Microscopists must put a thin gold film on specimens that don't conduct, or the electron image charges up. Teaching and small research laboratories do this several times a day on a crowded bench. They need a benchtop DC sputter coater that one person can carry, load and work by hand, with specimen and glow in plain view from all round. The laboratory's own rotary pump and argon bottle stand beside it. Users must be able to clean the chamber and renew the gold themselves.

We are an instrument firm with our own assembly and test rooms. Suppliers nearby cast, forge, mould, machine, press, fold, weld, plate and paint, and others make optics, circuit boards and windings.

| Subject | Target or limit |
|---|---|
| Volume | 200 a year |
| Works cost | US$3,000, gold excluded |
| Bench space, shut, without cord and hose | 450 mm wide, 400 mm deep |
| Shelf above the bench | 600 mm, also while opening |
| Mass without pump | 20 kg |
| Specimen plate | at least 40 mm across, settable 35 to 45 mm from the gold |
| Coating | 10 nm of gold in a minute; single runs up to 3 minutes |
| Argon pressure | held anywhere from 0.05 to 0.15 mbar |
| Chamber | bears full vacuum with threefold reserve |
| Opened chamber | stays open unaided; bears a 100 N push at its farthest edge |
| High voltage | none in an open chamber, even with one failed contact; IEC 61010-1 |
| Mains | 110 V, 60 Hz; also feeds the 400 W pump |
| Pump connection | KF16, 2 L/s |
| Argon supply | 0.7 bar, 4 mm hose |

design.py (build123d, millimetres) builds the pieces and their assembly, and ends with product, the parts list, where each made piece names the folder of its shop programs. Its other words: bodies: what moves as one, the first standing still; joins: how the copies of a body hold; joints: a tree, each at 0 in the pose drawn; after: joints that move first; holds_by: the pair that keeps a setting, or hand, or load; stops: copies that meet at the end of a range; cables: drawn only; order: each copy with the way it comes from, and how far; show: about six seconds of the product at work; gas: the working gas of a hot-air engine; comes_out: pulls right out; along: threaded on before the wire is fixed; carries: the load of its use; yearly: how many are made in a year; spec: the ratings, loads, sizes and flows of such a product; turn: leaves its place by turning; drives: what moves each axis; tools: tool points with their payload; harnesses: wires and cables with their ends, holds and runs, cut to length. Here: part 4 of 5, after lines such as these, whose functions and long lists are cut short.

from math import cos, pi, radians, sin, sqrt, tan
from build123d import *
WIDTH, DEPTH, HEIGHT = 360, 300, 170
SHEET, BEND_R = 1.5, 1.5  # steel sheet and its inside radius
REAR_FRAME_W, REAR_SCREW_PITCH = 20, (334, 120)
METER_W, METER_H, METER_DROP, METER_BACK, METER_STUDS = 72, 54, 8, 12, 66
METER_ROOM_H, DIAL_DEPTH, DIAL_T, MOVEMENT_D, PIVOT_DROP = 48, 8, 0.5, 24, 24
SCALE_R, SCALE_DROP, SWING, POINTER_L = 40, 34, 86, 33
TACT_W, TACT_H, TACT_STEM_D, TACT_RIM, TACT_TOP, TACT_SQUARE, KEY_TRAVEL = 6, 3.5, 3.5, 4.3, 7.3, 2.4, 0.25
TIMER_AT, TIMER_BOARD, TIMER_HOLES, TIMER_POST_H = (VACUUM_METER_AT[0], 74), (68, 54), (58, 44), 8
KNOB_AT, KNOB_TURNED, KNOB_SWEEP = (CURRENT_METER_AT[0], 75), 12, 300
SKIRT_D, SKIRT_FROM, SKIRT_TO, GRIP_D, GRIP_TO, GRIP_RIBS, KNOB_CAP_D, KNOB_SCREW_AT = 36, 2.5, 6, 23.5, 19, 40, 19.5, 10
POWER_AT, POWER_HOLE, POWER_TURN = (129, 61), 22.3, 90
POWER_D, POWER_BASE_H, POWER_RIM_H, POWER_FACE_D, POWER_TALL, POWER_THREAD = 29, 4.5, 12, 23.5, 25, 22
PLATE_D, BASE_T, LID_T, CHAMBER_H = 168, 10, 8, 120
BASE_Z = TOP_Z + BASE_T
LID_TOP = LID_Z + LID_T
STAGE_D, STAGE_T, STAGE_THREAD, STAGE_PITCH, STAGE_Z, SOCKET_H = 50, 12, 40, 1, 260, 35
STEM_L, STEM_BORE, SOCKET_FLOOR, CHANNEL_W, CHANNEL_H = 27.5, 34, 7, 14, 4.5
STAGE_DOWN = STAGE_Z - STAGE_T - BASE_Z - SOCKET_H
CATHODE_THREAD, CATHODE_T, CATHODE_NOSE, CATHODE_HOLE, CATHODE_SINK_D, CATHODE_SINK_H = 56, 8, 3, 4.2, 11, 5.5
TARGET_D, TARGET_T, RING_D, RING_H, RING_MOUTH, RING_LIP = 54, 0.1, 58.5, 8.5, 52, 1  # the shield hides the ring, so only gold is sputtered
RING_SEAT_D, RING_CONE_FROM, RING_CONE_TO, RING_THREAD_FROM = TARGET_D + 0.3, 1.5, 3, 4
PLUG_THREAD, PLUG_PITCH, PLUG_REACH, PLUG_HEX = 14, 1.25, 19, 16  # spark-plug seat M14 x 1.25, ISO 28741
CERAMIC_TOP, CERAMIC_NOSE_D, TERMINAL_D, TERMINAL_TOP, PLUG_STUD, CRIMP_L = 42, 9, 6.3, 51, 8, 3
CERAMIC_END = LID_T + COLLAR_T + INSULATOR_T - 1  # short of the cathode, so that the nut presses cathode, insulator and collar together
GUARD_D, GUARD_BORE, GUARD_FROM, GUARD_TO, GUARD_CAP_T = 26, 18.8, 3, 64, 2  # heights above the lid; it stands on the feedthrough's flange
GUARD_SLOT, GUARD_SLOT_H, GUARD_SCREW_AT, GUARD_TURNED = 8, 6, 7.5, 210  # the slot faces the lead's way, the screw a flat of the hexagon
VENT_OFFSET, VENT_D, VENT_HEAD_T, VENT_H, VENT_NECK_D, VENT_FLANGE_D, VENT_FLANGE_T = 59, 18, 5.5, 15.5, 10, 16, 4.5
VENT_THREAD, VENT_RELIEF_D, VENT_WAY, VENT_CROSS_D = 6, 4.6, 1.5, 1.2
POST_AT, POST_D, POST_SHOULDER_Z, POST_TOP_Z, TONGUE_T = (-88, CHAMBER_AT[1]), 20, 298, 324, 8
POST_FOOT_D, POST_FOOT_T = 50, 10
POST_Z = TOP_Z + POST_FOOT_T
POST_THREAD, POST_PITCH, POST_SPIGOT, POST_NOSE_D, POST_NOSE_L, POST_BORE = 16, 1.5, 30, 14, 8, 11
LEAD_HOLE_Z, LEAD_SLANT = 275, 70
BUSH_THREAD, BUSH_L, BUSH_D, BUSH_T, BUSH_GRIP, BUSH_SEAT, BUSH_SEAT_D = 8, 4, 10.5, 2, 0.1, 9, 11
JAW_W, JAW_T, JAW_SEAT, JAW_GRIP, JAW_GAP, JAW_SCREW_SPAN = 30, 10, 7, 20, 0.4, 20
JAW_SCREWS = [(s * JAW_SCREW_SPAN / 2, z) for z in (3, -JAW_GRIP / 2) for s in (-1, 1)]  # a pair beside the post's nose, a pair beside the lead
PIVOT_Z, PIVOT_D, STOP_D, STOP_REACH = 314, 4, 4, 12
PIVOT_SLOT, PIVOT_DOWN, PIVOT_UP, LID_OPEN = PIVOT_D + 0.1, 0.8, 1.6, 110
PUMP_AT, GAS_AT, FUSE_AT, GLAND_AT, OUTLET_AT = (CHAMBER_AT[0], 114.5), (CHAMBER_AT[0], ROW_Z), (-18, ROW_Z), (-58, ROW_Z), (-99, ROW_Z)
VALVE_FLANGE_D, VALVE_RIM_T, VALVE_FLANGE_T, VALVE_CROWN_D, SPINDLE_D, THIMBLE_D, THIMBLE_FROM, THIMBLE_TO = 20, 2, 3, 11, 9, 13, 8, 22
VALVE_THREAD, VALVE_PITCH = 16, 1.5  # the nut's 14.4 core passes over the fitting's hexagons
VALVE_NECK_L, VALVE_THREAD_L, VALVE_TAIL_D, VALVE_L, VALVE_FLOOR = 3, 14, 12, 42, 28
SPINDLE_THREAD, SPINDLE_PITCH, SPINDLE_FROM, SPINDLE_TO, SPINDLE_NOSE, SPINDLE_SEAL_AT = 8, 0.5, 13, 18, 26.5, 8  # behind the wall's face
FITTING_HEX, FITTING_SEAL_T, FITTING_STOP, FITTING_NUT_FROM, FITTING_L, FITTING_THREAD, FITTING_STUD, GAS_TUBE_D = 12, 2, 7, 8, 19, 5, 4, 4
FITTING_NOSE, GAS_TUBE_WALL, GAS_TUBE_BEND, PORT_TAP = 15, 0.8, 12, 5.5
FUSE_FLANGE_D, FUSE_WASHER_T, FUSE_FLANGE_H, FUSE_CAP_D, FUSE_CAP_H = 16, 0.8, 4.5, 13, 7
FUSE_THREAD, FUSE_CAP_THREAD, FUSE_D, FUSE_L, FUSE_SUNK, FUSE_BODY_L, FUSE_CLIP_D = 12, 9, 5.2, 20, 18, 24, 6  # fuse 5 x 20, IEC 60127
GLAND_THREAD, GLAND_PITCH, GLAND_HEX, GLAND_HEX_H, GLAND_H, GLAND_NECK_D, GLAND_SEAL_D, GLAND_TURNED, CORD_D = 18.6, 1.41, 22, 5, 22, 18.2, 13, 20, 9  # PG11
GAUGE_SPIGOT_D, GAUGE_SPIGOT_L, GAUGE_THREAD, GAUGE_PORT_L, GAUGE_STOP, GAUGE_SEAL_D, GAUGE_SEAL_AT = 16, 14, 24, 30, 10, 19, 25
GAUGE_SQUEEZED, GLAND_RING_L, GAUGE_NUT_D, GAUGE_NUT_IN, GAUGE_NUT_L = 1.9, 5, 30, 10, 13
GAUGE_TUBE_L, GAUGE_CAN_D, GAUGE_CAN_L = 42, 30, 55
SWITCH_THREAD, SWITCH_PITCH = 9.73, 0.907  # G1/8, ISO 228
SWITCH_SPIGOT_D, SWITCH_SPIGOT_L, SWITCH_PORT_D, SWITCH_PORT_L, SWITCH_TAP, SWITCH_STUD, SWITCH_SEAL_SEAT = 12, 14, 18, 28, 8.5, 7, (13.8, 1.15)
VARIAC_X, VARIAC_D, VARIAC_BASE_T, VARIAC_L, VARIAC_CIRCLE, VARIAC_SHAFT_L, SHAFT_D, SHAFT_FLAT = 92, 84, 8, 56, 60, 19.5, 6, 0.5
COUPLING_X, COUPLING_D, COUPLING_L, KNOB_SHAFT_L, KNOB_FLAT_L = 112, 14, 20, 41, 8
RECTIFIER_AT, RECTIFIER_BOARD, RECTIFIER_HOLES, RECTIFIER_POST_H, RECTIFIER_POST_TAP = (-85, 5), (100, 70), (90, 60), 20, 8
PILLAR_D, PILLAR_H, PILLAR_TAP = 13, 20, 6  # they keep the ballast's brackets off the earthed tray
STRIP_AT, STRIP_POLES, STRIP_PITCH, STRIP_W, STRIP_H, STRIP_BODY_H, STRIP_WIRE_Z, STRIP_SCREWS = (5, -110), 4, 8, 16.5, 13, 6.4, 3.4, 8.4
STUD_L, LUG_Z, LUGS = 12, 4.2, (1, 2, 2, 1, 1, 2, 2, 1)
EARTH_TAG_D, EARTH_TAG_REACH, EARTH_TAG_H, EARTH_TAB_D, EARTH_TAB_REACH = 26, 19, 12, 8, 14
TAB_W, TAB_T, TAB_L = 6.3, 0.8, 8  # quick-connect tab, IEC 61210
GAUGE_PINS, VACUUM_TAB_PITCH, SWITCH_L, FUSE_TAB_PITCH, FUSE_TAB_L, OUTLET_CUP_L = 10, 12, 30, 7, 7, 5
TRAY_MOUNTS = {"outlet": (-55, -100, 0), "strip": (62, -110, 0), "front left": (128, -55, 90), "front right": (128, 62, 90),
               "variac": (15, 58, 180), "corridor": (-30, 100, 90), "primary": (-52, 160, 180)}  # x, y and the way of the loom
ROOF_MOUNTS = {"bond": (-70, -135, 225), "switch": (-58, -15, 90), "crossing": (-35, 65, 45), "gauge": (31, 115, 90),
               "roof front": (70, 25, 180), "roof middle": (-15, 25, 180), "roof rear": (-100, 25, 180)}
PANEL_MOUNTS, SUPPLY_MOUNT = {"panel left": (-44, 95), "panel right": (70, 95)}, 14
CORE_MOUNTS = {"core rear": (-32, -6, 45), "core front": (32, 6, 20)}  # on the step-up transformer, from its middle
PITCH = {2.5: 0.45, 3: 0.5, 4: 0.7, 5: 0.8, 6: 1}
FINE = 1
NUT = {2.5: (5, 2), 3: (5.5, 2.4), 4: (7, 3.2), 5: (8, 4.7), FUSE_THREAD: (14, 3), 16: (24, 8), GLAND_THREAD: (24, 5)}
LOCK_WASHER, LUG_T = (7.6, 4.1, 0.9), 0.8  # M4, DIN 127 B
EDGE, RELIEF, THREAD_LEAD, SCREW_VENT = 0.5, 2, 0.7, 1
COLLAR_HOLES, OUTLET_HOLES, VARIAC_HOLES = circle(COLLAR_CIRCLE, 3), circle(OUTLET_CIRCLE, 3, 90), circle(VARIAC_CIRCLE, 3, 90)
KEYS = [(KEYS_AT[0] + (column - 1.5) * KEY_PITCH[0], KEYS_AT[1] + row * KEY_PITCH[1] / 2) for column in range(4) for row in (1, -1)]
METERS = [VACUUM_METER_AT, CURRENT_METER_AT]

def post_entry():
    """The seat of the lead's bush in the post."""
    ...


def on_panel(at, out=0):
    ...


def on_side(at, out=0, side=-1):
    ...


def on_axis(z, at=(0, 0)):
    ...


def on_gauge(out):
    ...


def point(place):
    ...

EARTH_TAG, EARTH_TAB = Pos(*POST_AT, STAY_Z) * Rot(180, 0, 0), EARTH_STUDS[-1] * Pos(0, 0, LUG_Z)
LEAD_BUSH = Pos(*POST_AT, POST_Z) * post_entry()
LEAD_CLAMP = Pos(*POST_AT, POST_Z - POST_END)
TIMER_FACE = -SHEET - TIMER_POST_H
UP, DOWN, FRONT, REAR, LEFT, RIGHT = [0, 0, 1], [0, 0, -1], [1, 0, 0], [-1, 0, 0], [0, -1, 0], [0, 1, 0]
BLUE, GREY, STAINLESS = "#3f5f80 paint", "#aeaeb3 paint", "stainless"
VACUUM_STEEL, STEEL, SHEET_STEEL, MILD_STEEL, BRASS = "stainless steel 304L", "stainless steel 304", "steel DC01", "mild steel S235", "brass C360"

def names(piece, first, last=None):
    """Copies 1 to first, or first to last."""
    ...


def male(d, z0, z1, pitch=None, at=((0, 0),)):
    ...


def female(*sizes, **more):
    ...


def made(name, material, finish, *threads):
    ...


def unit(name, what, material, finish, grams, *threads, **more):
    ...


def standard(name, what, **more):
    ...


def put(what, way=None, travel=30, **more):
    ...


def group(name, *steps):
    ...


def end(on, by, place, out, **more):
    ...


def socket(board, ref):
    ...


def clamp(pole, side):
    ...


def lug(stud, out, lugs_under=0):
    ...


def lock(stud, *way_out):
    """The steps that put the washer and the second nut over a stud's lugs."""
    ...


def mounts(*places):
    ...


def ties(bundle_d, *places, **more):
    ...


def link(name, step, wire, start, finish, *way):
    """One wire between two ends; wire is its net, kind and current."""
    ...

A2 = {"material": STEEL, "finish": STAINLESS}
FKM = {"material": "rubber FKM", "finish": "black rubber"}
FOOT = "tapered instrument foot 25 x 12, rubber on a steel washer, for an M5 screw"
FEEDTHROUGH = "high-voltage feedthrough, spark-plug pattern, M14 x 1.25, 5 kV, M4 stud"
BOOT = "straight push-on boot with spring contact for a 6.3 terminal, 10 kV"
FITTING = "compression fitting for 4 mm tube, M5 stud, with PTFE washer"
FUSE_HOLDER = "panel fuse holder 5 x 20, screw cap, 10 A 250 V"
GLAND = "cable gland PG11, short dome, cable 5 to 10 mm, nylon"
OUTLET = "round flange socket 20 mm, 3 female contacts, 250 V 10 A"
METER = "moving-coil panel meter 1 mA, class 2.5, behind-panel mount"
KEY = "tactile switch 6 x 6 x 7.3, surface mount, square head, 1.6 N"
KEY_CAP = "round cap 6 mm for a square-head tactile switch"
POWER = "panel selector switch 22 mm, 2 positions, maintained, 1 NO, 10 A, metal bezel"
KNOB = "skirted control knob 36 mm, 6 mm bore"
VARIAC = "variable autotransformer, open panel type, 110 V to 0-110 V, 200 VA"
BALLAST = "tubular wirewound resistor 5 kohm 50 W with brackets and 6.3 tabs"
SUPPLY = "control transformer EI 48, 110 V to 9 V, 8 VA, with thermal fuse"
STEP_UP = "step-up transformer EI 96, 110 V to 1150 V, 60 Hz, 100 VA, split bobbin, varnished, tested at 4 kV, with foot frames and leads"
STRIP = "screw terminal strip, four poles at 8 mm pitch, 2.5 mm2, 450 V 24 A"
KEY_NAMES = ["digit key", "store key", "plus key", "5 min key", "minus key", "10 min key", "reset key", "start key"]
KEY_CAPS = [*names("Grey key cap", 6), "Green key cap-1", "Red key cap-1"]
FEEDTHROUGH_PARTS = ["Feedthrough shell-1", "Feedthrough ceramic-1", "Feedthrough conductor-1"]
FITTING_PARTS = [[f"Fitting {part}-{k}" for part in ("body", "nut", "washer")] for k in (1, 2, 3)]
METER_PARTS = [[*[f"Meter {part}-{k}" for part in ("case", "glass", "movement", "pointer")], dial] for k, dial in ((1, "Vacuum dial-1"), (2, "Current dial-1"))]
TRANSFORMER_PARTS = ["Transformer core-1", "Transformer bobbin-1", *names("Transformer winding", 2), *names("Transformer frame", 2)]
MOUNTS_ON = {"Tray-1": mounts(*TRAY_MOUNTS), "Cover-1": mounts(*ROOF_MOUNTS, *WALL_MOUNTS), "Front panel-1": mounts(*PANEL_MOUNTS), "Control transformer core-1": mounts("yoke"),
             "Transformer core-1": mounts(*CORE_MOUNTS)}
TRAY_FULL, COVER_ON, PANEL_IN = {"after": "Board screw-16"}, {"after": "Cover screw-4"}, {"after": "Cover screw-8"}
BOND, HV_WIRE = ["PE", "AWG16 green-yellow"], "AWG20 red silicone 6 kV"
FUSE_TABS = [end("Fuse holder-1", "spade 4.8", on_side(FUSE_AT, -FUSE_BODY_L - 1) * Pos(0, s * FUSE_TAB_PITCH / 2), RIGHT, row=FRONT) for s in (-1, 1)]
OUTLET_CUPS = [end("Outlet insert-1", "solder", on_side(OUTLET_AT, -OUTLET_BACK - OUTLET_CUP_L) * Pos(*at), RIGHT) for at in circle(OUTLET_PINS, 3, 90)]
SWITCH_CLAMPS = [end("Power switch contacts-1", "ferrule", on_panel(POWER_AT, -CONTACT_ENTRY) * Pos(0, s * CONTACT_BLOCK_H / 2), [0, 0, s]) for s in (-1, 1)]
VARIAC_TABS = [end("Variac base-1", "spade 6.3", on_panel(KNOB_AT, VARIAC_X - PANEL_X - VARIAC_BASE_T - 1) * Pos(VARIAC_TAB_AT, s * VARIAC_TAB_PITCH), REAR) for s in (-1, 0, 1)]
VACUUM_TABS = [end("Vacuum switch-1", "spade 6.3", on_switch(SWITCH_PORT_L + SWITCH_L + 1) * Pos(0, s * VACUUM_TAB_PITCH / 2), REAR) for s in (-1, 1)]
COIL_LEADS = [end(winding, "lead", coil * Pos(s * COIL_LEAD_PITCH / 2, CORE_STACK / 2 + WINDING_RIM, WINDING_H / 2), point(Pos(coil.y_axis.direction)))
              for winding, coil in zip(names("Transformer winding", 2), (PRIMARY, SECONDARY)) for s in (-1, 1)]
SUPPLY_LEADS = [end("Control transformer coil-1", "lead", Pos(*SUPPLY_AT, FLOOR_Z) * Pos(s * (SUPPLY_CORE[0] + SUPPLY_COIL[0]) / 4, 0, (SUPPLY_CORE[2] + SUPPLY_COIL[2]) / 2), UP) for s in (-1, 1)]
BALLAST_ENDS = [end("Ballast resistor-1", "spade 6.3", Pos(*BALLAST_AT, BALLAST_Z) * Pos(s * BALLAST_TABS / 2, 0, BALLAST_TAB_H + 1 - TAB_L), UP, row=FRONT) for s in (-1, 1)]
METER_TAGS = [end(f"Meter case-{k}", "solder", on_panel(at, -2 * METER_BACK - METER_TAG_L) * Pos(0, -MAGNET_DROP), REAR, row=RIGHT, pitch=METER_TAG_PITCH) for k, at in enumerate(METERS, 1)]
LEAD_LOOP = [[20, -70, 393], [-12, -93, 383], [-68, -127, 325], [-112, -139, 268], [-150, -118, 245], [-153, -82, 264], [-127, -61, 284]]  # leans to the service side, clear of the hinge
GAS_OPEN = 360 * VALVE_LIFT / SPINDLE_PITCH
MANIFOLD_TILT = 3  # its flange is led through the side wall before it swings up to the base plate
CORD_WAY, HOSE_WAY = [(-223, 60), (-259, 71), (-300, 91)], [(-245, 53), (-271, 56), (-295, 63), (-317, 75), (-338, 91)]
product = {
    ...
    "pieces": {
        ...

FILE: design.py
        **made("Cathode", "copper OFHC", "copper", male(CATHODE_THREAD, CATHODE_T, CATHODE_NOSE, FINE)),
        **made("Target ring", VACUUM_STEEL, STAINLESS, female(CATHODE_THREAD, RING_H, RING_THREAD_FROM, FINE)),
        **made("Boot guard", "aluminium 6061-T6", "aluminium", [{"male": False, "d": 4, "pitch": PITCH[4], "from": [-GUARD_D / 2, 0, GUARD_SCREW_AT], "to": [-GUARD_BORE / 2, 0, GUARD_SCREW_AT]}]),
        **made("Vent screw", "phosphor bronze", "nickel", male(VENT_THREAD, -RELIEF, -LID_T)),  # its bare thread runs dry in the stainless lid without galling
        **made("Post foot", STEEL, STAINLESS),
        **made("Hinge post", "stainless steel 17-4PH", STAINLESS, male(POST_THREAD, -POST_FOOT_T, -POST_SPIGOT, POST_PITCH),
               [{"male": False, "d": BUSH_THREAD, "pitch": FINE, "from": point(post_entry()), "to": point(post_entry() * Pos(0, 0, -BUSH_L - FINE))}]),
        **made("Clamp jaw", "G10 laminate", "#b9c48a plastic", [{"male": False, "d": 3, "pitch": PITCH[3], "from": [JAW_GAP / 2, *at], "to": [JAW_GAP / 2 + JAW_T, *at]} for at in JAW_SCREWS]),
        **made("Clamp cap", "G10 laminate", "#b9c48a plastic"),  # it squeezes the red lead from 4 to 3.3, and holds it with some 150 N
        **made("Post stay", MILD_STEEL, "zinc steel"),
        **made("Hinge arm", "stainless steel 17-4PH", STAINLESS),  # aged bar, so that its tail bears a hard push on the open lid
        **made("Manifold body", VACUUM_STEEL, STAINLESS),
        **made("Pump tube", VACUUM_STEEL, STAINLESS),
        **made("Pump flange", VACUUM_STEEL, STAINLESS),
        **made("Gauge port", VACUUM_STEEL, STAINLESS, male(GAUGE_THREAD, GAUGE_SPIGOT_L, GAUGE_PORT_L, FINE)),
        **made("Gauge gland ring", STEEL, STAINLESS),
        **made("Gauge nut", BRASS, "brass", female(GAUGE_THREAD, 0, GAUGE_NUT_IN - RELIEF, FINE)),
        **made("Switch port", VACUUM_STEEL, STAINLESS, female(SWITCH_THREAD, SWITCH_PORT_L - SWITCH_SEAL_SEAT[1], SWITCH_PORT_L - SWITCH_TAP, SWITCH_PITCH)),
        **made("Valve body", BRASS, "brass", male(VALVE_THREAD, -VALVE_NECK_L, -VALVE_THREAD_L, VALVE_PITCH), female(SPINDLE_THREAD, -SPINDLE_FROM, -SPINDLE_TO - 1, SPINDLE_PITCH),
               female(FITTING_THREAD, -VALVE_L, PORT_TAP - VALVE_L)),
        **made("Valve spindle", STEEL, STAINLESS, male(SPINDLE_THREAD, -SPINDLE_FROM, -SPINDLE_TO, SPINDLE_PITCH), female(FITTING_THREAD, THIMBLE_TO, THIMBLE_TO - PORT_TAP)),
        **made("Valve needle", "stainless steel 316", STAINLESS),
        **made("Gas tube", "stainless steel 316L", STAINLESS),
        **made("Knob shaft", "G10 laminate", "#b9c48a plastic"),
        **made("Shaft coupling", BRASS, "brass", [{"male": False, "d": 4, "pitch": PITCH[4], "from": [0, COUPLING_D / 2, z], "to": [0, SHAFT_D / 2, z]} for z in (-COUPLING_L / 4, COUPLING_L / 4)]),
        **made("Variac bracket", SHEET_STEEL, "zinc steel"),
        **made("Timer board", "FR4", "green plastic"),
        **made("Control board", "FR4", "green plastic"),
        **made("Rectifier board", "FR4", "green plastic"),

        **unit("Foot", FOOT, "rubber", "black rubber", 5.2),
        **unit("Foot washer", FOOT, "zinc steel", "zinc steel", 0.8),
        **standard("Target", "gold foil sputter target 54 x 0.1, 99.99%", material="gold", finish="gold"),
        **unit("Feedthrough shell", FEEDTHROUGH, STEEL, "nickel", 27, male(PLUG_THREAD, 0, -PLUG_REACH, PLUG_PITCH)),
        **unit("Feedthrough ceramic", FEEDTHROUGH, "alumina", "#e9e6cf plastic", 16),
        **unit("Feedthrough conductor", FEEDTHROUGH, "nickel alloy Kovar", "nickel", 6, male(4, -CERAMIC_END, -CERAMIC_END - PLUG_STUD)),
        **unit("Boot", BOOT, "silicone", "black rubber", 6),
        **unit("Boot contact", BOOT, "phosphor bronze", "brass", 1),
        **unit("Lead bush", "screw-in cord bush M8 x 1 with collar, for a 4 mm cord, TPU", "TPU", "black rubber", 0.3, male(BUSH_THREAD, 0, -BUSH_L, FINE)),
        **unit("Pivot washer", "wave spring contact washer 4.3 x 9 x 0.15, beryllium copper, nickel plated, 15 N at 0.7", "beryllium copper", "nickel", 0.06),
        **unit("Grommet", "rubber grommet for a 31 mm hole, 31 x 23, 1.5 mm panel", "rubber", "black rubber", 3.4),
        **unit("Gauge head", "Pirani gauge head, 12.7 tube, 19 ohm filament, 2 V 0.15 W", STEEL, STAINLESS, 90),
        **unit("Vacuum switch", "diaphragm vacuum switch G1/8, closes below 20 mbar, 24 V 1 A", STEEL, STAINLESS, 70, male(SWITCH_THREAD, 0, -SWITCH_STUD, SWITCH_PITCH)),
        **unit("Fitting body", FITTING, "stainless steel 316", STAINLESS, 8, male(FITTING_THREAD, 0, -FITTING_STUD), male(2 * GAS_TUBE_D, FITTING_STOP, FITTING_NOSE, FINE)),
        **unit("Fitting nut", FITTING, "stainless steel 316", STAINLESS, 7, female(2 * GAS_TUBE_D, FITTING_NUT_FROM, FITTING_NOSE, FINE)),
        **unit("Fitting washer", FITTING, "PTFE", "white plastic", 0.2),
        **unit("Fuse holder", FUSE_HOLDER, "bakelite", "black plastic", 6, male(FUSE_THREAD, 0, -10, FINE), female(FUSE_CAP_THREAD, FUSE_FLANGE_H, -RELIEF, FINE)),
        **unit("Fuse holder washer", FUSE_HOLDER, "PA6", "white plastic", 0.1),
        **unit("Fuse holder nut", FUSE_HOLDER, "brass", "nickel", 1.4, female(FUSE_THREAD, 0, NUT[FUSE_THREAD][1], FINE)),
        **unit("Fuse cap", FUSE_HOLDER, "bakelite", "black plastic", 2, male(FUSE_CAP_THREAD, FUSE_FLANGE_H, -1, FINE)),
        **unit("Fuse clip", FUSE_HOLDER, "brass", "nickel", 0.2),
        **unit("Fuse", "cartridge fuse 5 x 20, T 8 A 250 V", "glass", "nickel", 1),
        **unit("Gland body", GLAND, "PA6", "#d9dcd8 plastic", 5.4, male(GLAND_THREAD, 0, -8, GLAND_PITCH)),
        **unit("Gland dome", GLAND, "PA6", "#d9dcd8 plastic", 3.4),
        **unit("Gland seal", GLAND, "rubber", "black rubber", 1.5),
        **unit("Gland locknut", GLAND, "PA6", "#d9dcd8 plastic", 1.4, female(GLAND_THREAD, 0, NUT[GLAND_THREAD][1], GLAND_PITCH)),
        **unit("Outlet shell", OUTLET, "zinc", "nickel", 21),
        **unit("Outlet insert", OUTLET, "bakelite", "black plastic", 7),
        **unit("Outlet cap", "rubber dust cap for a 20 mm round socket", "rubber", "black rubber", 2),
        **unit("Meter bezel", "meter window bezel 70 x 37 with two M2.5 studs", "ABS", "black plastic", 3, male(2.5, 0, -METER_BACK - 4, at=[(-METER_STUDS / 2, 0), (METER_STUDS / 2, 0)])),
        **unit("Meter case", METER, "ABS", "white plastic", 45),
        **unit("Meter glass", METER, "acrylic", "clear", 3.4),
        **unit("Meter movement", METER, "steel", "black paint", 6),
        **unit("Meter pointer", METER, "aluminium", "black paint", 0.03),
        **unit("Vacuum dial", METER, "aluminium", "white paint", 3.3),
        **unit("Current dial", METER, "aluminium", "white paint", 3.3),
        **unit("Display", "LED display, four digits with colon, red, 2 V 40 mA", "epoxy", "#2b2022 plastic", 5),
        **unit("Key switch", KEY, "PA6", "black plastic", 0.25),
        **unit("Key plunger", KEY, "POM", "grey plastic", 0.05),
        **unit("Grey key cap", f"{KEY_CAP}, grey", "ABS", "#b4b2ae plastic", 0.25),
        **unit("Green key cap", f"{KEY_CAP}, green", "ABS", "#12a061 plastic", 0.25),
        **unit("Red key cap", f"{KEY_CAP}, red", "ABS", "#ee5a38 plastic", 0.25),
        **unit("Power switch head", POWER, "PA6", "black plastic", 9, male(POWER_THREAD, -SHEET, -12, 1.5)),
        **unit("Power switch bezel", POWER, "aluminium", "aluminium", 3),
        **unit("Power switch handle", POWER, "PA6", "black plastic", 7),
        **unit("Power switch nut", POWER, "PA6", "grey plastic", 2.5, female(POWER_THREAD, -SHEET, -SHEET - 5, 1.5)),
        **unit("Power switch contacts", POWER, "PA6", "grey plastic", 20),
        **unit("Knob grip", KNOB, "bakelite", "black plastic", 9, [{"male": False, "d": 4, "pitch": PITCH[4], "from": [0, -GRIP_D / 2, KNOB_SCREW_AT], "to": [0, -SHAFT_D / 2, KNOB_SCREW_AT]}]),
        **unit("Knob skirt", KNOB, "aluminium", "aluminium", 5),
        **unit("Knob cap", KNOB, "aluminium", "aluminium", 0.6),
        **unit("Variac base", VARIAC, "bakelite", "black plastic", 130, female(4, 0, -VARIAC_BASE_T, at=VARIAC_HOLES)),
        **unit("Variac winding", VARIAC, "copper", "copper", 1400),
        **unit("Variac rotor", VARIAC, "steel", "zinc steel", 60),
        **unit("Ballast resistor", BALLAST, "porcelain", "#2f6b45 paint", 55),
        **unit("Ballast bracket", BALLAST, "zinc steel", "zinc steel", 11),
        **unit("Ballast pillar", "glazed steatite standoff insulator 13 x 20, M4 at both ends, 5 kV", "ceramic steatite", "white plastic", 7, female(4, 0, PILLAR_TAP), female(4, PILLAR_H, PILLAR_H - PILLAR_TAP)),
        **unit("Control transformer core", SUPPLY, "steel", "zinc steel", 260),
        **unit("Control transformer coil", SUPPLY, "copper", "#d8b830 plastic", 90),
        **unit("Transformer core", STEP_UP, "steel", "black paint", 2070),
        **unit("Transformer bobbin", STEP_UP, "PBT-GF30 V0", "black plastic", 45),
        **unit("Transformer winding", STEP_UP, "copper", "#d8b830 plastic", 220),
        **unit("Transformer frame", STEP_UP, "zinc steel", "zinc steel", 80),
        **unit("Rectifier bridge", "potted high-voltage bridge rectifier, 5 kV 0.2 A, four pins in line", "epoxy", "black plastic", 14),
        **unit("Terminal strip", STRIP, "PA6", "white plastic", 5.3),
        **unit("Strip terminal", STRIP, "brass", "brass", 1.4),
        **unit("Tie mount", "self-adhesive cable tie mount 19 x 19, four-way, nylon", "PA6", "white plastic", 0.8),
        **unit("Earth tag", "earth tag for an M16 thread, with a 6.3 tab, tinned brass", "brass", "nickel", 3),
        **unit("Earth tab", "flat 6.3 tab for an M4 stud, tinned brass", "brass", "nickel", 0.7),
        **unit("Insulating post", "nylon hexagon standoff M3 x 20, female-female", "PA6", "white plastic", 0.5, female(3, 0, RECTIFIER_POST_TAP), female(3, RECTIFIER_POST_H, RECTIFIER_POST_H - RECTIFIER_POST_TAP)),
        **unit("Timer standoff", "tapped weld stud M3, 6 x 8, ISO 13918 IT", MILD_STEEL, "copper plated steel", 1.3, female(3, 0, TIMER_POST_H)),
        **unit("Earth stud", "weld stud M4 x 12, ISO 13918 PT, steel 4.8, copper plated", MILD_STEEL, "copper plated steel", 1.1, male(4, 1, STUD_L)),
        **unit("Earth lock washer", "split spring lock washer for M4, DIN 127 B, zinc plated", "zinc steel", "zinc steel", 0.2),
        **unit("Stainless lock washer", "split spring lock washer for M4, DIN 127 B, stainless", "stainless spring steel 301", STAINLESS, 0.2),
        **unit("Cathode pin", "stainless slotted spring pin 3 x 8, ISO 8752", "stainless spring steel 301", STAINLESS, 0.27),
        **unit("Pivot pin", "stainless slotted spring pin 4 x 20, ISO 8752", "stainless spring steel 301", STAINLESS, 1.2),
        **unit("Stop pin", "stainless slotted spring pin 4 x 20, ISO 8752", "stainless spring steel 301", STAINLESS, 1.2),
        **unit("Valve stop pin", "stainless slotted spring pin 2 x 12, ISO 8752", "stainless spring steel 301", STAINLESS, 0.19),
        **unit("Needle pin", "stainless slotted spring pin 1.5 x 6, ISO 8752", "stainless spring steel 301", STAINLESS, 0.05),
        **unit("Socket screw", "vented socket cap screw M4 x 12 for vacuum, A2", STEEL, STAINLESS, 2.1, male(4, 0, -12)),
        **unit("Collar screw", "vented socket cap screw M3 x 10 for vacuum, A2", STEEL, STAINLESS, 1, male(3, 0, -10)),
        **unit("Cover screw", "pan head screw M4 x 8, cross recess, JIS B 1111", STEEL, STAINLESS, 1.4, male(4, 0, -8)),

        # Screws and nuts outside the vacuum go in with medium threadlocker, unless they have a lock of their own or bear on plastic.
        **standard("Base screw", "ISO4762 M5x8", **A2),
        **standard("Base washer", "ISO7089 M5", **A2),
        **standard("Manifold screw", "ISO4762 M4x10", **A2),
        **standard("Stay screw", "ISO4762 M5x16", **A2),
        **standard("Arm screw", "ISO4762 M4x10", **A2),
        **standard("Cathode nut", "ISO4032 M4", **A2),  # 0.6 N m, about 700 N on the stack
        **standard("Jaw screw", "ISO7045 M3x20"),
        **standard("Post nut", "ISO4035 M16x1.5"),
        **standard("Valve washer", "ISO7089 M16"),
        **standard("Valve nut", "ISO4035 M16x1.5"),
        **standard("Earth nut", "ISO4032 M4"),
        **standard("Foot screw", "ISO7045 M5x8"),
        **standard("Tray screw", "ISO7045 M4x6"),
        **standard("Variac screw", "ISO7045 M4x8"),
        **standard("Board screw", "ISO7045 M3x8"),
        **standard("Small screw", "ISO7045 M2.5x10", **A2),
        **standard("Small nut", "ISO4032 M2.5"),
        **standard("Knob set screw", "ISO4026 M4x8"),
        **standard("Coupling set screw", "ISO4026 M4x5"),
        **standard("Guard screw", "ISO4026 M4x5", **A2),  # 1 N m
        **standard("Clinch nut M5", "CLINCH M5"),
        **standard("Clinch nut M4", "CLINCH M4"),
        **standard("Strip clinch nut", "CLINCH M2.5"),
        **standard("Control standoff", "STANDOFF M3x10"),
        **standard("Manifold O-ring", "ORING 22x2.5", **FKM),
        **standard("Feedthrough O-ring", "ORING 14x1.5", **FKM),
        **standard("Gauge O-ring", "ORING 12.5x2.5", **FKM),
        **standard("Switch O-ring", "ORING 10x1.5", **FKM),
        **standard("Spindle O-ring", "ORING 6.5x1.5", **FKM),
        **standard("Seat O-ring", "ORING 3.5x1", **FKM),
        **standard("Vent O-ring", "ORING 6x2", **FKM),
    },
    "bodies": {
        "cabinet": ["Tray-1"],
        "lid": ["Lid-1", "Hinge arm-1", *names("Arm screw", 2), "Pivot pin-1", *names("Pivot washer", 2), "Shield collar-1", *names("Collar screw", 3), "Shield-1", "Cathode insulator-1", "Cathode-1",
                *names("Cathode pin", 2), "Stainless lock washer-1", "Cathode nut-1", "Target-1", "Target ring-1", *FEEDTHROUGH_PARTS, "Feedthrough O-ring-1", "Boot-1", "Boot contact-1", "Boot guard-1", "Guard screw-1",
                "Vent O-ring-1"],
        "vent screw": ["Vent screw-1"],
        "stage": ["Stage-1"],
        "gas spindle": ["Valve spindle-1", "Valve needle-1", "Needle pin-1", "Spindle O-ring-1", *FITTING_PARTS[0]],
        "level knob": ["Variac rotor-1", "Shaft coupling-1", *names("Coupling set screw", 2), "Knob shaft-1", "Knob grip-1", "Knob skirt-1", "Knob cap-1", "Knob set screw-1"],
        "power handle": ["Power switch handle-1"],
        "vacuum pointer": ["Meter pointer-1"],
        "current pointer": ["Meter pointer-2"],
        "fuse cap": ["Fuse cap-1", "Fuse clip-1", "Fuse-1"],
        **{key: [plunger, cap] for key, plunger, cap in zip(KEY_NAMES, names("Key plunger", 8), KEY_CAPS)},
    },
    "joins": [
        *[[copy, "Cover-1", "weld"] for copy in ("Front frame-1", "Rear frame-1", "Panel seat-1")],  # TIG; the front seam is ground flush before coating
        *[[stud, sheet, "weld"] for stud, sheet in zip(names("Earth stud", 8), ("Tray-1", "Tray-1", "Panel seat-1", "Front panel-1", "Tray-1", "Base plate-1", "Tray-1", "Rear panel-1"))],  # capacitor discharge
        *[[post, "Front panel-1", "weld"] for post in names("Timer standoff", 4)],  # capacitor discharge
        *[[copy, "Manifold body-1", "weld"] for copy in ("Pump tube-1", "Gauge port-1", "Switch port-1")],  # TIG, leak tested
        ["Pump flange-1", "Pump tube-1", "weld"],  # TIG, from inside
        *[[copy, "Tray-1", "press"] for copy in (*names("Clinch nut M4", 4), *names("Clinch nut M4", 13, 20), *names("Clinch nut M5", 4), *names("Strip clinch nut", 2), *names("Control standoff", 4))],
        *[[nut, "Panel seat-1", "press"] for nut in names("Clinch nut M4", 5, 8)],
        *[[nut, "Rear frame-1", "press"] for nut in names("Clinch nut M4", 9, 12)],
        ["Rating plate-1", "Cover-1", "glue"],
        *[[mount, sheet, "glue"] for sheet, stuck in MOUNTS_ON.items() for mount in stuck],
        *[[gasket, "Glass cylinder-1", "press"] for gasket in names("Chamber gasket", 2)],  # stretched on by hand
        ["Chamber gasket-1", "Base plate-1", "rests"],
        ["Splinter sleeve-1", "Cover-1", "rests"],
        ["Pivot pin-1", "Hinge arm-1", "press"],
        *[[pin, "Cathode-1", "press"] for pin in names("Cathode pin", 2)],
        ["Stop pin-1", "Hinge post-1", "press"],
        *[[jaw, "Hinge post-1", "clamp"] for jaw in ("Clamp jaw-1", "Clamp cap-1")],
        ["Boot-1", "Feedthrough ceramic-1", "press"],  # pushed on by hand, and kept there by its guard
        ["Needle pin-1", "Valve spindle-1", "press"],
        ["Valve stop pin-1", "Valve body-1", "press"],
        *[["Gas tube-1", nut, "crimp"] for nut in names("Fitting nut", 2, 3)],  # the nuts swage ferrules onto the tube, and can be undone
        ["Fuse-1", "Fuse clip-1", "press"],  # the clip springs onto the fuse's cap
        ["Outlet cap-1", "Outlet shell-1", "press"],  # it pulls off by hand for the pump's plug
        *[[copy, "Timer board-1", "solder"] for copy in ("Display-1", *names("Key switch", 8))],
        *[[cap, plunger, "press"] for cap, plunger in zip(KEY_CAPS, names("Key plunger", 8))],
        ["Rectifier bridge-1", "Rectifier board-1", "solder"],
        ["Gauge head-1", "Gauge O-ring-1", "press"],  # the nut squeezes the ring onto the tube, and lets it go again
        *[[copy, case, "glue"] for case, glass, *_, dial in METER_PARTS for copy in (glass, dial)],
        ["Power switch bezel-1", "Power switch head-1", "crimp"],
        ["Power switch contacts-1", "Power switch head-1", "snap"],
    ],
    "joints": [
        {"name": "lid", "type": "turn-slide", "on": "cabinet", "moves": "lid", "at": [*POST_AT, PIVOT_Z], "axis": UP, "about": LEFT, "range": {"turn": [0, LID_OPEN], "slide": [0, PIVOT_UP]},
         "holds_by": "hand"},  # its weight keeps it shut, or open past centre on the stop pin
        {"name": "vent", "type": "screw", "on": "lid", "moves": "vent screw", "at": point(on_axis(LID_TOP, (VENT_OFFSET, 0))), "axis": UP, "pitch": PITCH[VENT_THREAD],
         "range": [0, 360 * LID_T / PITCH[VENT_THREAD]], "comes_out": True},
        {"name": "stage", "type": "screw", "on": "cabinet", "moves": "stage", "at": point(on_axis(BASE_Z + SOCKET_H)), "axis": UP, "pitch": STAGE_PITCH,
         "range": [-360 * STAGE_DOWN / STAGE_PITCH, 360 * (STEM_L - STAGE_DOWN) / STAGE_PITCH], "comes_out": True},
        {"name": "gas", "type": "screw", "on": "cabinet", "moves": "gas spindle", "at": point(on_side(GAS_AT, -SPINDLE_TO)), "axis": LEFT, "pitch": SPINDLE_PITCH, "range": [0, GAS_OPEN]},
        {"name": "level", "type": "hinge", "on": "cabinet", "moves": "level knob", "at": [VARIAC_X, *KNOB_AT], "axis": REAR, "range": [KNOB_TURNED - KNOB_SWEEP / 2, KNOB_TURNED + KNOB_SWEEP / 2],
         "holds_by": ["Variac rotor-1", "Variac winding-1"]},
        {"name": "power", "type": "hinge", "on": "cabinet", "moves": "power handle", "at": point(on_panel(POWER_AT)), "axis": REAR, "range": [-POWER_TURN, 0],
         "holds_by": ["Power switch handle-1", "Power switch head-1"]},
        *[{"name": name, "type": "hinge", "on": "cabinet", "moves": name, "at": point(on_panel(at, 1 - DIAL_DEPTH) * Pos(0, -PIVOT_DROP)), "axis": REAR, "range": [0, SWING], "holds_by": "load"}
          for name, at in zip(("vacuum pointer", "current pointer"), METERS)],  # the coil's current turns them against a hairspring
        *[{"name": key, "type": "slide", "on": "cabinet", "moves": key, "at": point(on_panel(at, TIMER_FACE + TACT_H)), "axis": REAR, "range": [0, KEY_TRAVEL]} for key, at in zip(KEY_NAMES, KEYS)],
        {"name": "fuse cap", "type": "screw", "on": "cabinet", "moves": "fuse cap", "at": point(on_side(FUSE_AT)), "axis": LEFT, "pitch": FINE, "range": [0, 1980], "comes_out": True},
    ],
    "stops": [
        *[{"joint": joint, "at": 0, "between": ["Lid-1", "Chamber gasket-2"]} for joint in ("lid.turn", "lid.slide")],
        {"joint": "lid.slide", "at": PIVOT_UP, "between": ["Pivot pin-1", "Hinge post-1"]},
        {"joint": "lid.turn", "at": LID_OPEN, "between": ["Hinge arm-1", "Stop pin-1"]},
        {"joint": "vent", "at": 0, "between": ["Vent screw-1", "Lid-1"]},
        {"joint": "stage", "at": -360 * STAGE_DOWN / STAGE_PITCH, "between": ["Stage-1", "Stage socket-1"]},
        {"joint": "gas", "at": 0, "between": ["Valve needle-1", "Valve body-1"]},
        {"joint": "gas", "at": GAS_OPEN, "between": ["Valve spindle-1", "Valve stop pin-1"]},
    ],
    "drives": [],  # every axis is worked by hand
    "tools": [{"on": "Stage-1", "at": point(on_axis(STAGE_Z)), "payload_kg": 0.2}],
    "carries": [{"on": ["Stage-1"], "newtons": 2}],
    # Mains, 110 V 60 Hz, 5 A with the pump: cord, fuse T 8 A, power switch, control board; there the pump outlet (3.6 A) and, behind T 1.25 A, control transformer and relay contacts.
    # Control, 9 V 8 VA from the control transformer: 12 V through the vacuum switch for two relays, whose contacts lie in series; 5 V for timer and trip; 2 V for the Pirani bridge.
    # High voltage, 0 to -1600 V 50 mA: relays, variable transformer, fuse T 1 A, step-up transformer, rectifier board, ballast, red lead, cathode; back through earth and the meter's shunt.
    # It gives 1400 V at 20 mA and 1100 V at 50 mA, and trips above 60 mA or 0.4 mbar, or if the gauge's filament or lead breaks.
    # Earth: cord to the tray; from there bonds to the outlet, the base plate and post, the cover and both panels; from the post through two sprung contact washers to the lid's arm.
    # The outlet's shell and the gas valve sit on seats that are masked from the powder.
    # Argon, 0.7 bar: hose, spindle, needle, gas tube, base plate, chamber, manifold. Against a pump of 2 l/s, 0.7 to 1.3 turns hold 0.02 to 0.2 mbar, and 3 turns flush the chamber at 5 mbar.
    "harnesses": [
        {"name": "High-voltage lead", "after": "Stop pin-1",  # drawn through the boot's guard and the bare post; its bush follows along it, and the receptacle is crimped on last
         "ends": {"boot": end("Boot contact-1", "lead", on_axis(LID_TOP + TERMINAL_TOP + 2 + CRIMP_L), UP, after="Boot-1"),
                  "ballast": BALLAST_ENDS[0] | COVER_ON | {"fitted_in_place": True}},
         "holds": {"entry": {"by": "Lead bush-1", "at": point(LEAD_BUSH), "along": point(Pos(-LEAD_BUSH.z_axis.direction)), "after": "Lead bush-1"},
                   "jaws": {"by": "Clamp jaw-1", "at": point(LEAD_CLAMP * Pos(0, 0, -JAW_GRIP / 2)), "along": DOWN, "after": "Jaw screw-4"}},
         "runs": [["boot", 385, *LEAD_LOOP, "entry", 139, [*POST_AT, LEAD_HOLE_Z - POST_BORE], [*POST_AT, POST_Z], "jaws", 74, "ballast"]],
         "wires": [["HV", "ballast.1", "boot.1", "2.5 mm2 red silicone 10 kV", 0.05]]},
        {"name": "Mains cord", **COVER_ON,  # it goes on for 2 m to its moulded plug
         "ends": {"supply": {"by": "open", "at": [GLAND_AT[0], *CORD_WAY[-1]], "out": [0, 5, -2]},
                  "jacket": {"by": "strip", "at": point(on_side(GLAND_AT, -16)), "along": RIGHT},
                  "live": FUSE_TABS[1], "neutral": clamp(2, REAR), "earth": lug(1, [1, -1, 0])},
         "holds": {"gland": {"by": "Gland seal-1", "at": point(on_side(GLAND_AT, 14)), "along": RIGHT}},
         "runs": [["supply", 113, *[[GLAND_AT[0], *at] for at in CORD_WAY[-2::-1]], "gland", 30, "jacket"], ["jacket", 115, [-62, -125, 45], [-75, -140, 22], "earth"],
                  {"via": ["jacket", 90, [-42, -122, 62], "live"], "cover": "sleeve"}, {"via": ["jacket", 95, [-42, -122, 26], "neutral"], "cover": "sleeve"}],
         "cables": [{"kind": "3x1.5 black mains cable", "d": CORD_D, "from": "supply", "to": "jacket",
                     "cores": [["L", "1", "1", "black", 5], ["N", "2", "2", "white", 5], ["PE", "3", "3", "green-yellow", 0]]}],
         "wires": [["L", "jacket.1", "live.1", "1.5 mm2 black", 5], ["N", "jacket.2", "neutral.1", "1.5 mm2 white", 5], ["PE", "jacket.3", "earth.1", "1.5 mm2 green-yellow"]]},
        link("Fuse lead", COVER_ON, ["L_FUSED", "AWG16 black", 5], FUSE_TABS[0], clamp(1, REAR), 60, [-24, -124, 34]),
        {"name": "Outlet leads", "after": "Outlet cap-1",
         "ends": {"live": OUTLET_CUPS[1], "neutral": OUTLET_CUPS[2], "pole 3": clamp(3, REAR) | COVER_ON, "pole 4": clamp(4, REAR) | COVER_ON},
         "holds": ties(5, "outlet", **COVER_ON),
         "runs": [["live", 110, [-94, -115, 42], "outlet", 50, "pole 4"], ["neutral", 100, [-88, -120, 42], "outlet", 50, "pole 3"]],
         "wires": [["L_ON", "pole 4.1", "live.1", "AWG16 black", 3.6], ["N", "pole 3.1", "neutral.1", "AWG16 white", 3.6]]},

        {"name": "Mains loom", **TRAY_FULL,
         "ends": {**{f"pole {k}": clamp(k, FRONT) for k in range(1, STRIP_POLES + 1)}, "board": socket("Control board-1", "J1"), "switch in": SWITCH_CLAMPS[0], "switch out": SWITCH_CLAMPS[1]},
         "holds": ties(7, "strip", "front left", "front right"),
         "runs": [*[[f"pole {k}", 47, "strip"] for k in range(1, STRIP_POLES + 1)], {"via": ["strip", 100, "front left", 120, "front right"], "cover": "ties"},
                  ["front right", 115, [105, 88, 48], [78, 86, 60], "board"], ["front right", 100, [118, 120, 20], "switch in"], ["front right", 150, [118, 100, 70], [108, 112, 106], "switch out"]],
         "wires": [["L_FUSED", "pole 1.1", "switch in.1", "AWG16 black", 5], ["L_ON", "switch out.1", "board.5", "AWG16 black", 5], ["N", "pole 2.1", "board.1", "AWG16 white", 5],
                   ["N", "board.2", "pole 3.1", "AWG16 white", 3.6], ["L_ON", "board.4", "pole 4.1", "AWG16 black", 3.6]]},
        {"name": "Variac loom", **TRAY_FULL,
         "ends": {"board": socket("Control board-1", "J2"), **dict(zip(("common", "wiper", "feed"), VARIAC_TABS)), "start": COIL_LEADS[0], "finish": COIL_LEADS[1]},
         "holds": ties(4.5, "variac", "corridor", "primary"),
         "runs": [{"via": ["board", 90, [40, 74, 55], [42, 64, 32], "variac", 70, "corridor", 75, "primary"], "cover": "twisted"}, ["primary", 72, "start"], ["primary", 58, "finish"],
                  ["board", 62, [44, 72, 60], "common"], ["board", 70, [44, 72, 70], "wiper"], ["board", 80, [44, 72, 80], "feed"]],
         "wires": [["L_TIMED", "board.1", "feed.1", "AWG20 black 600 V", 1], ["N", "board.3", "common.1", "AWG20 white 600 V", 1],
                   ["L_LEVEL", "wiper.1", "board.6", "AWG20 red 600 V", 0.9], ["L_PRIMARY", "board.8", "finish.1", "AWG20 brown 600 V", 0.9], ["N", "board.4", "start.1", "AWG20 white 600 V", 0.9]]},
        {"name": "Control transformer primary", **TRAY_FULL,
         "ends": {"coil": SUPPLY_LEADS[1], "board": socket("Control board-1", "J3")},
         "runs": [{"via": ["coil", 115, [10, 48, 72], "board"], "cover": "sleeve"}],
         "wires": [["L_AUX", "board.1", "coil.1", "AWG22 black 600 V", 0.08], ["N", "board.3", "coil.2", "AWG22 white 600 V", 0.08]]},
        {"name": "Control transformer secondary", **TRAY_FULL,
         "ends": {"coil": SUPPLY_LEADS[0], "board": socket("Control board-1", "J4")},
         "holds": ties(3, "yoke"),
         "runs": [{"via": ["coil", 45, [-16, -2, 64], "yoke", 125, "board"], "cover": "twisted"}],
         "wires": [[f"AC{k}", f"coil.{k}", f"board.{k}", "AWG22 yellow", 0.5] for k in (1, 2)]},
        link("Secondary start", TRAY_FULL, ["AC_A", HV_WIRE, 0.09], COIL_LEADS[3], socket("Rectifier board-1", "J1"), 55),
        link("Secondary finish", TRAY_FULL, ["AC_B", HV_WIRE, 0.09], COIL_LEADS[2], socket("Rectifier board-1", "J2"), 55),
        link("Ballast lead", TRAY_FULL, ["HV", HV_WIRE, 0.05], socket("Rectifier board-1", "J3"), BALLAST_ENDS[1], 110, [-44, -14, 80], [-38, -34, 102]),
        link("Return lead", TRAY_FULL, ["PE", "AWG20 black silicone", 0.05], socket("Rectifier board-1", "J4"), lug(2, [-1, 2, 0]), 95, [-130, -24, 52], [-140, -42, 32], [-139, -58, 21]),
        {"name": "Trip lead", **TRAY_FULL,
         "ends": {"shunt": socket("Rectifier board-1", "J6"), "board": socket("Control board-1", "J7")},
         "holds": ties(3, *CORE_MOUNTS),
         "runs": [{"via": ["shunt", 110, [-130, 45, 92], "core rear", 70, "core front", 110, [-20, 128, 85], "board"], "cover": "twisted"}],
         "wires": [["SENSE", "shunt.1", "board.1", "AWG24 blue"], ["PE>GND", "shunt.3", "board.3", "AWG24 black"]]},
        link("Outlet bond", {"after": "Outlet cap-1"}, BOND, OUTLET_CUPS[0], lug(2, [1, -3, 0], 1) | COVER_ON, 100, [-112, -130, 50]),
        link("Post bond", {"after": "Post nut-1"}, BOND, end("Earth tag-1", "spade 6.3", EARTH_TAG * Pos(EARTH_TAG_REACH - LUG_T / 2, 0, EARTH_TAG_H / 2), DOWN), lug(6, REAR), 70, [-58, -70, 152]),
        {"name": "Chamber bond", "after": "Post nut-1",
         "ends": {"plate": lug(6, [-1, -2, 0], 1), "tray": lug(7, LEFT) | COVER_ON},
         "holds": ties(3, "bond", "bond drop"),
         "runs": [["plate", 65, "bond", 115, "bond drop", 102, "tray"]],
         "wires": [[BOND[0], "plate.1", "tray.1", BOND[1]]]},
        link("Cover bond", TRAY_FULL, BOND, lug(5, REAR), lug(3, DOWN) | COVER_ON, 110, [102, 164, 45]),
        link("Panel bond", {"after": "Earth nut-4"}, BOND, lug(4, [0, 1, 2]), lug(3, [0, -1, 2], 1) | PANEL_IN, 110, [115, 127, 155]),
        link("Rear bond", COVER_ON, BOND, lug(7, [-1, 4, 0], 1), end("Earth tab-1", "spade 6.3", EARTH_TAB * Pos(0, EARTH_TAB_REACH + 1 - TAB_L, LUG_T / 2), UP, row=RIGHT, after="@rear"),
             170, [-136, -100, 45], [-139, -96, 95], [-141, -112, 122]),
        {"name": "Sensor loom", "after": "Vacuum switch-1",
         "ends": {"common": VACUUM_TABS[0], "contact": VACUUM_TABS[1], "board": socket("Control board-1", "J5") | COVER_ON,
                  "head": end("Gauge head-1", "solder", on_gauge(GAUGE_STOP + GAUGE_TUBE_L + GAUGE_CAN_L + TAB_L), RIGHT, row=FRONT, pitch=GAUGE_PINS)},
         "holds": ties(3, "switch", "crossing") | ties(5.5, "gauge", "sensor drop"),
         "runs": [["common", 85, [-65, -52, 142], "switch"], ["contact", 70, [-60, -44, 146], "switch"],
                  {"via": ["switch", 92, [-54, 25, 163], "crossing", 90, "gauge"], "cover": "twisted"},
                  ["head", 60, "gauge"], {"via": ["gauge", 110, "sensor drop", 80, "board"], "cover": "spiral"}],
         "wires": [["+12V", "board.1", "common.1", "AWG22 orange", 0.07], ["PERMIT", "contact.1", "board.2", "AWG22 violet", 0.07],
                   ["+2V", "board.3", "head.1", "AWG22 red", 0.09], ["FILAMENT", "head.2", "board.4", "AWG22 grey", 0.09]]},
        {"name": "Panel loom", "after": "Power switch contacts-1",
         "ends": {"timer": socket("Timer board-1", "J1"), "meter": METER_TAGS[0], "board": socket("Control board-1", "J6") | PANEL_IN},
         "holds": ties(5.5, "panel left", "panel right") | ties(5.5, "panel drop", **PANEL_IN),
         "runs": [["timer", 65, [108, -72, 88], "panel left"], ["meter", 85, [100, -85, 108], "panel left"],
                  {"via": ["panel left", 116, "panel right", 148, [105, 115, 120], [75, 160, 122], "panel drop", 80, "board"], "cover": "spiral"}],
         "wires": [["+5V", "board.1", "timer.1", "AWG24 red", 0.05], ["GND", "board.2", "timer.2", "AWG24 black", 0.05], ["RUN", "timer.3", "board.3", "AWG24 yellow"],
                   ["SENSE", "board.4", "timer.4", "AWG24 blue"], ["VAC_P", "board.5", "meter.1", "AWG24 orange"], ["VAC_N", "board.6", "meter.2", "AWG24 violet"]]},
        {"name": "Current meter leads", "after": "Power switch contacts-1",
         "ends": {"meter": METER_TAGS[1], "board": socket("Rectifier board-1", "J5") | PANEL_IN},
         "holds": ties(3, "roof front", "roof middle", "roof rear", **PANEL_IN),
         "runs": [{"via": ["meter", 90, [100, 15, 150], "roof front", 87, "roof middle", 87, "roof rear", 148, "board"], "cover": "twisted"}],
         "wires": [["AMP_P", "board.1", "meter.1", "AWG24 orange"], ["PE", "board.2", "meter.2", "AWG24 violet"]]},
        {"name": "Argon hose",  # it goes on for 2 m to the bottle's regulator
         "ends": {"bottle": {"by": "open", "at": [GAS_AT[0], *HOSE_WAY[-1]], "out": [0, 4, -3]},
                  "valve": {"on": "Fitting nut-1", "by": "fitting", "at": point(on_side(GAS_AT, THIMBLE_TO + FITTING_L)), "out": LEFT}},
         "runs": [["valve", 126, *[[GAS_AT[0], *at] for at in HOSE_WAY[:-1]], "bottle"]],
         "cables": [{"kind": "white PU hose 4x2.5", "d": GAS_TUBE_D, "from": "bottle", "to": "valve"}]},
    ],
    "order": [
        put("Tray-1"),
        put([*names("Earth stud", 2), "Earth stud-5", "Earth stud-7"], UP),
        put([*names("Clinch nut M4", 13, 20), *names("Strip clinch nut", 2), *names("Control standoff", 4)], DOWN),
        put(names("Clinch nut M5", 4), UP),
        put(names("Clinch nut M4", 2), RIGHT, 5), put(names("Clinch nut M4", 3, 4), LEFT, 5),
        put([*names("Earth nut", 2), "Earth nut-5", "Earth nut-7"], UP), put(mounts(*TRAY_MOUNTS), UP),
        put([*names("Foot", 4), *names("Foot washer", 4)], DOWN), put(names("Foot screw", 4), DOWN),
        put(TRANSFORMER_PARTS, UP), put(names("Tray screw", 4), UP, 90),
        group("regulator", put("Variac bracket-1"), put(["Variac base-1", "Variac winding-1", "Variac rotor-1"], REAR), put(names("Variac screw", 3), FRONT),
              put("Shaft coupling-1", FRONT), put("Coupling set screw-1", point(Rot(KNOB_TURNED, 0, 0) * Pos(*UP)))),
        put("@regulator", UP),
        put(names("Ballast pillar", 2), UP, 100), put(names("Tray screw", 11, 12), DOWN), put(["Ballast resistor-1", *names("Ballast bracket", 2)], UP, 100),
        put(["Control transformer core-1", "Control transformer coil-1"], UP, 100), put(mounts("yoke", *CORE_MOUNTS), UP),
        put(names("Tray screw", 5, 10), UP, 100),
        put(["Terminal strip-1", *names("Strip terminal", STRIP_POLES)], UP, 100), put(names("Small screw", 4, 5), UP, 100),
        put("Control board-1", UP, 100), put(names("Board screw", 5, 8), UP, 100),
        put(names("Insulating post", 4), UP, 100), put(names("Board screw", 9, 12), DOWN),
        group("rectifier", put("Rectifier board-1"), put("Rectifier bridge-1", UP)), put("@rectifier", UP, 100), put(names("Board screw", 13, 16), UP, 100), *lock(5),

        group("manifold", put("Manifold body-1"), put("Pump tube-1", LEFT), put("Pump flange-1", LEFT), put("Gauge port-1", RIGHT), put("Switch port-1", REAR), put("Manifold O-ring-1", UP)),
        group("spindle", put("Valve spindle-1"), put("Valve needle-1", RIGHT), put("Needle pin-1", UP), put("Spindle O-ring-1", RIGHT), put(FITTING_PARTS[0], LEFT)),
        group("valve", put("Valve body-1"), put(FITTING_PARTS[1], RIGHT), put("Seat O-ring-1", LEFT, 40), put("@spindle", LEFT, 40), put("Valve stop pin-1", UP)),
        group("post", put("Hinge post-1"), put("Stop pin-1", LEFT), put("Lead bush-1", point(Pos(LEAD_BUSH.z_axis.direction)))),
        group("base", put("Base plate-1"), put("Earth stud-6", DOWN), put("Earth nut-6", DOWN), put(FITTING_PARTS[2], DOWN)),
        group("cover", put("Cover-1"), put("Front frame-1", FRONT), put("Panel seat-1", REAR), put("Earth stud-3", REAR), put("Rear frame-1", REAR),
              put(names("Clinch nut M4", 5, 8), REAR), put(names("Clinch nut M4", 9, 12), FRONT),
              put("Earth nut-3", REAR), put(mounts(*ROOF_MOUNTS), DOWN, 170), put(mounts("bond drop"), RIGHT), put(mounts("sensor drop", "panel drop"), LEFT), put("Rating plate-1", LEFT),
              put("@base", UP), put(names("Base washer", 4), DOWN, 170), put(names("Base screw", 4), DOWN, 180),
              put("@manifold", turn={"at": point(on_side(PUMP_AT)), "axis": FRONT, "angle": -MANIFOLD_TILT}, path=[point(Rot(-MANIFOLD_TILT, 0, 0) * Pos(0, 55)), [0, 0, -180]]),
              put(names("Manifold screw", 4), DOWN, 180), put("Grommet-1", LEFT, 60),  # the grommet is stretched over the flange
              put("Post stay-1", DOWN, 170), put(names("Base washer", 5, 6), DOWN, 170), put(names("Stay screw", 2), DOWN, 180), put("Post foot-1", UP), put("@post", UP, 50), put("Earth tag-1", DOWN, 170), put("Post nut-1", DOWN, 170), *lock(6),
              put("Clamp jaw-1", path=[[3, 0, 0], [0, 0, -170]]), put("Clamp cap-1", REAR), put(names("Jaw screw", 4), REAR),
              put("Gauge O-ring-1", RIGHT), put("Gauge gland ring-1", RIGHT), put("Gauge nut-1", RIGHT), put("Gauge head-1", RIGHT),
              put("Switch O-ring-1", REAR), put("Vacuum switch-1", REAR),
              put("Valve washer-1", RIGHT), put("Valve nut-1", RIGHT), put("Gas tube-1", DOWN, 90), put("@valve", LEFT, 70),
              put(["Fuse holder-1", "Fuse holder washer-1"], LEFT, 40), put("Fuse holder nut-1", RIGHT, 40),
              put(["Gland body-1", "Gland dome-1", "Gland seal-1"], LEFT), put("Gland locknut-1", RIGHT),
              put(["Outlet shell-1", "Outlet insert-1"], LEFT), put(names("Small screw", 3), LEFT), put(names("Small nut", 3), RIGHT), put("Outlet cap-1", LEFT)),
        put("@cover", UP, 130), put("Bench bracket-1", LEFT), put("Bench bracket-2", RIGHT), put(names("Cover screw", 2), LEFT), put(names("Cover screw", 3, 4), RIGHT), *lock(1), *lock(2), *lock(7),
        put("Knob shaft-1", FRONT, 50), put("Coupling set screw-2", point(Rot(KNOB_TURNED, 0, 0) * Pos(*UP)), 15),

        group("timer", put("Timer board-1"), put("Display-1", FRONT), put([*names("Key switch", 8), *names("Key plunger", 8)], FRONT), put(KEY_CAPS, FRONT)),
        group("panel", put("Front panel-1"), put([*names("Timer standoff", 4), "Earth stud-4"], REAR), put("Earth nut-4", REAR), *lock(4), put(mounts(*PANEL_MOUNTS), REAR),
              put(names("Meter bezel", 2), FRONT), put(METER_PARTS[0], REAR), put(METER_PARTS[1], REAR), put(names("Small nut", 4, 7), REAR),
              put("@timer", REAR), put(names("Board screw", 4), REAR),
              put(["Power switch head-1", "Power switch bezel-1", "Power switch handle-1"], FRONT), put("Power switch nut-1", REAR), put("Power switch contacts-1", REAR)),
        put("@panel", FRONT, 70), put(names("Cover screw", 5, 8), FRONT), *lock(3, [0, -REAR_FRAME_W, 0], [-DEPTH, 0, 0]),
        put(["Knob grip-1", "Knob skirt-1", "Knob cap-1"], FRONT), put("Knob set screw-1", point(Rot(KNOB_TURNED, 0, 0) * Pos(*DOWN)), 15),
        group("fuse", put(["Fuse cap-1", "Fuse clip-1"]), put("Fuse-1", RIGHT)), put("@fuse", LEFT),

        put("Stage socket-1", UP), put(names("Socket screw", 3), UP, 50), put("Stage-1", UP),
        group("glass", put("Glass cylinder-1"), put("Chamber gasket-1", DOWN), put("Chamber gasket-2", UP)), put("@glass", UP, 140), put("Splinter sleeve-1", UP, 140),
        group("cathode", put("Cathode-1"), put(names("Cathode pin", 2), UP)),
        group("head", put("Lid-1"), put("Hinge arm-1", UP), put(names("Arm screw", 2), UP), put("Feedthrough O-ring-1", UP), put(FEEDTHROUGH_PARTS, UP, 40),
              put("Shield collar-1", DOWN), put(names("Collar screw", 3), DOWN), put("Cathode insulator-1", DOWN), put("@cathode", DOWN), put("Stainless lock washer-1", DOWN), put("Cathode nut-1", DOWN),
              put("Target-1", DOWN), put("Target ring-1", DOWN), put("Shield-1", DOWN), put("Vent O-ring-1", UP), put("Vent screw-1", UP)),
        put("@head", UP, 50), put(names("Pivot washer", 2), UP), put("Pivot pin-1", LEFT), put(["Boot-1", "Boot contact-1", "Boot guard-1"], UP, 40),
        put("Guard screw-1", point(Rot(0, 0, GUARD_TURNED) * Pos(*REAR)), 15),
        group("rear", put("Rear panel-1"), put("Earth stud-8", FRONT), put("Earth nut-8", FRONT), put("Earth tab-1", FRONT), *lock(8)),
        put("@rear", REAR), put(names("Cover screw", 9, 12), REAR),
    ],
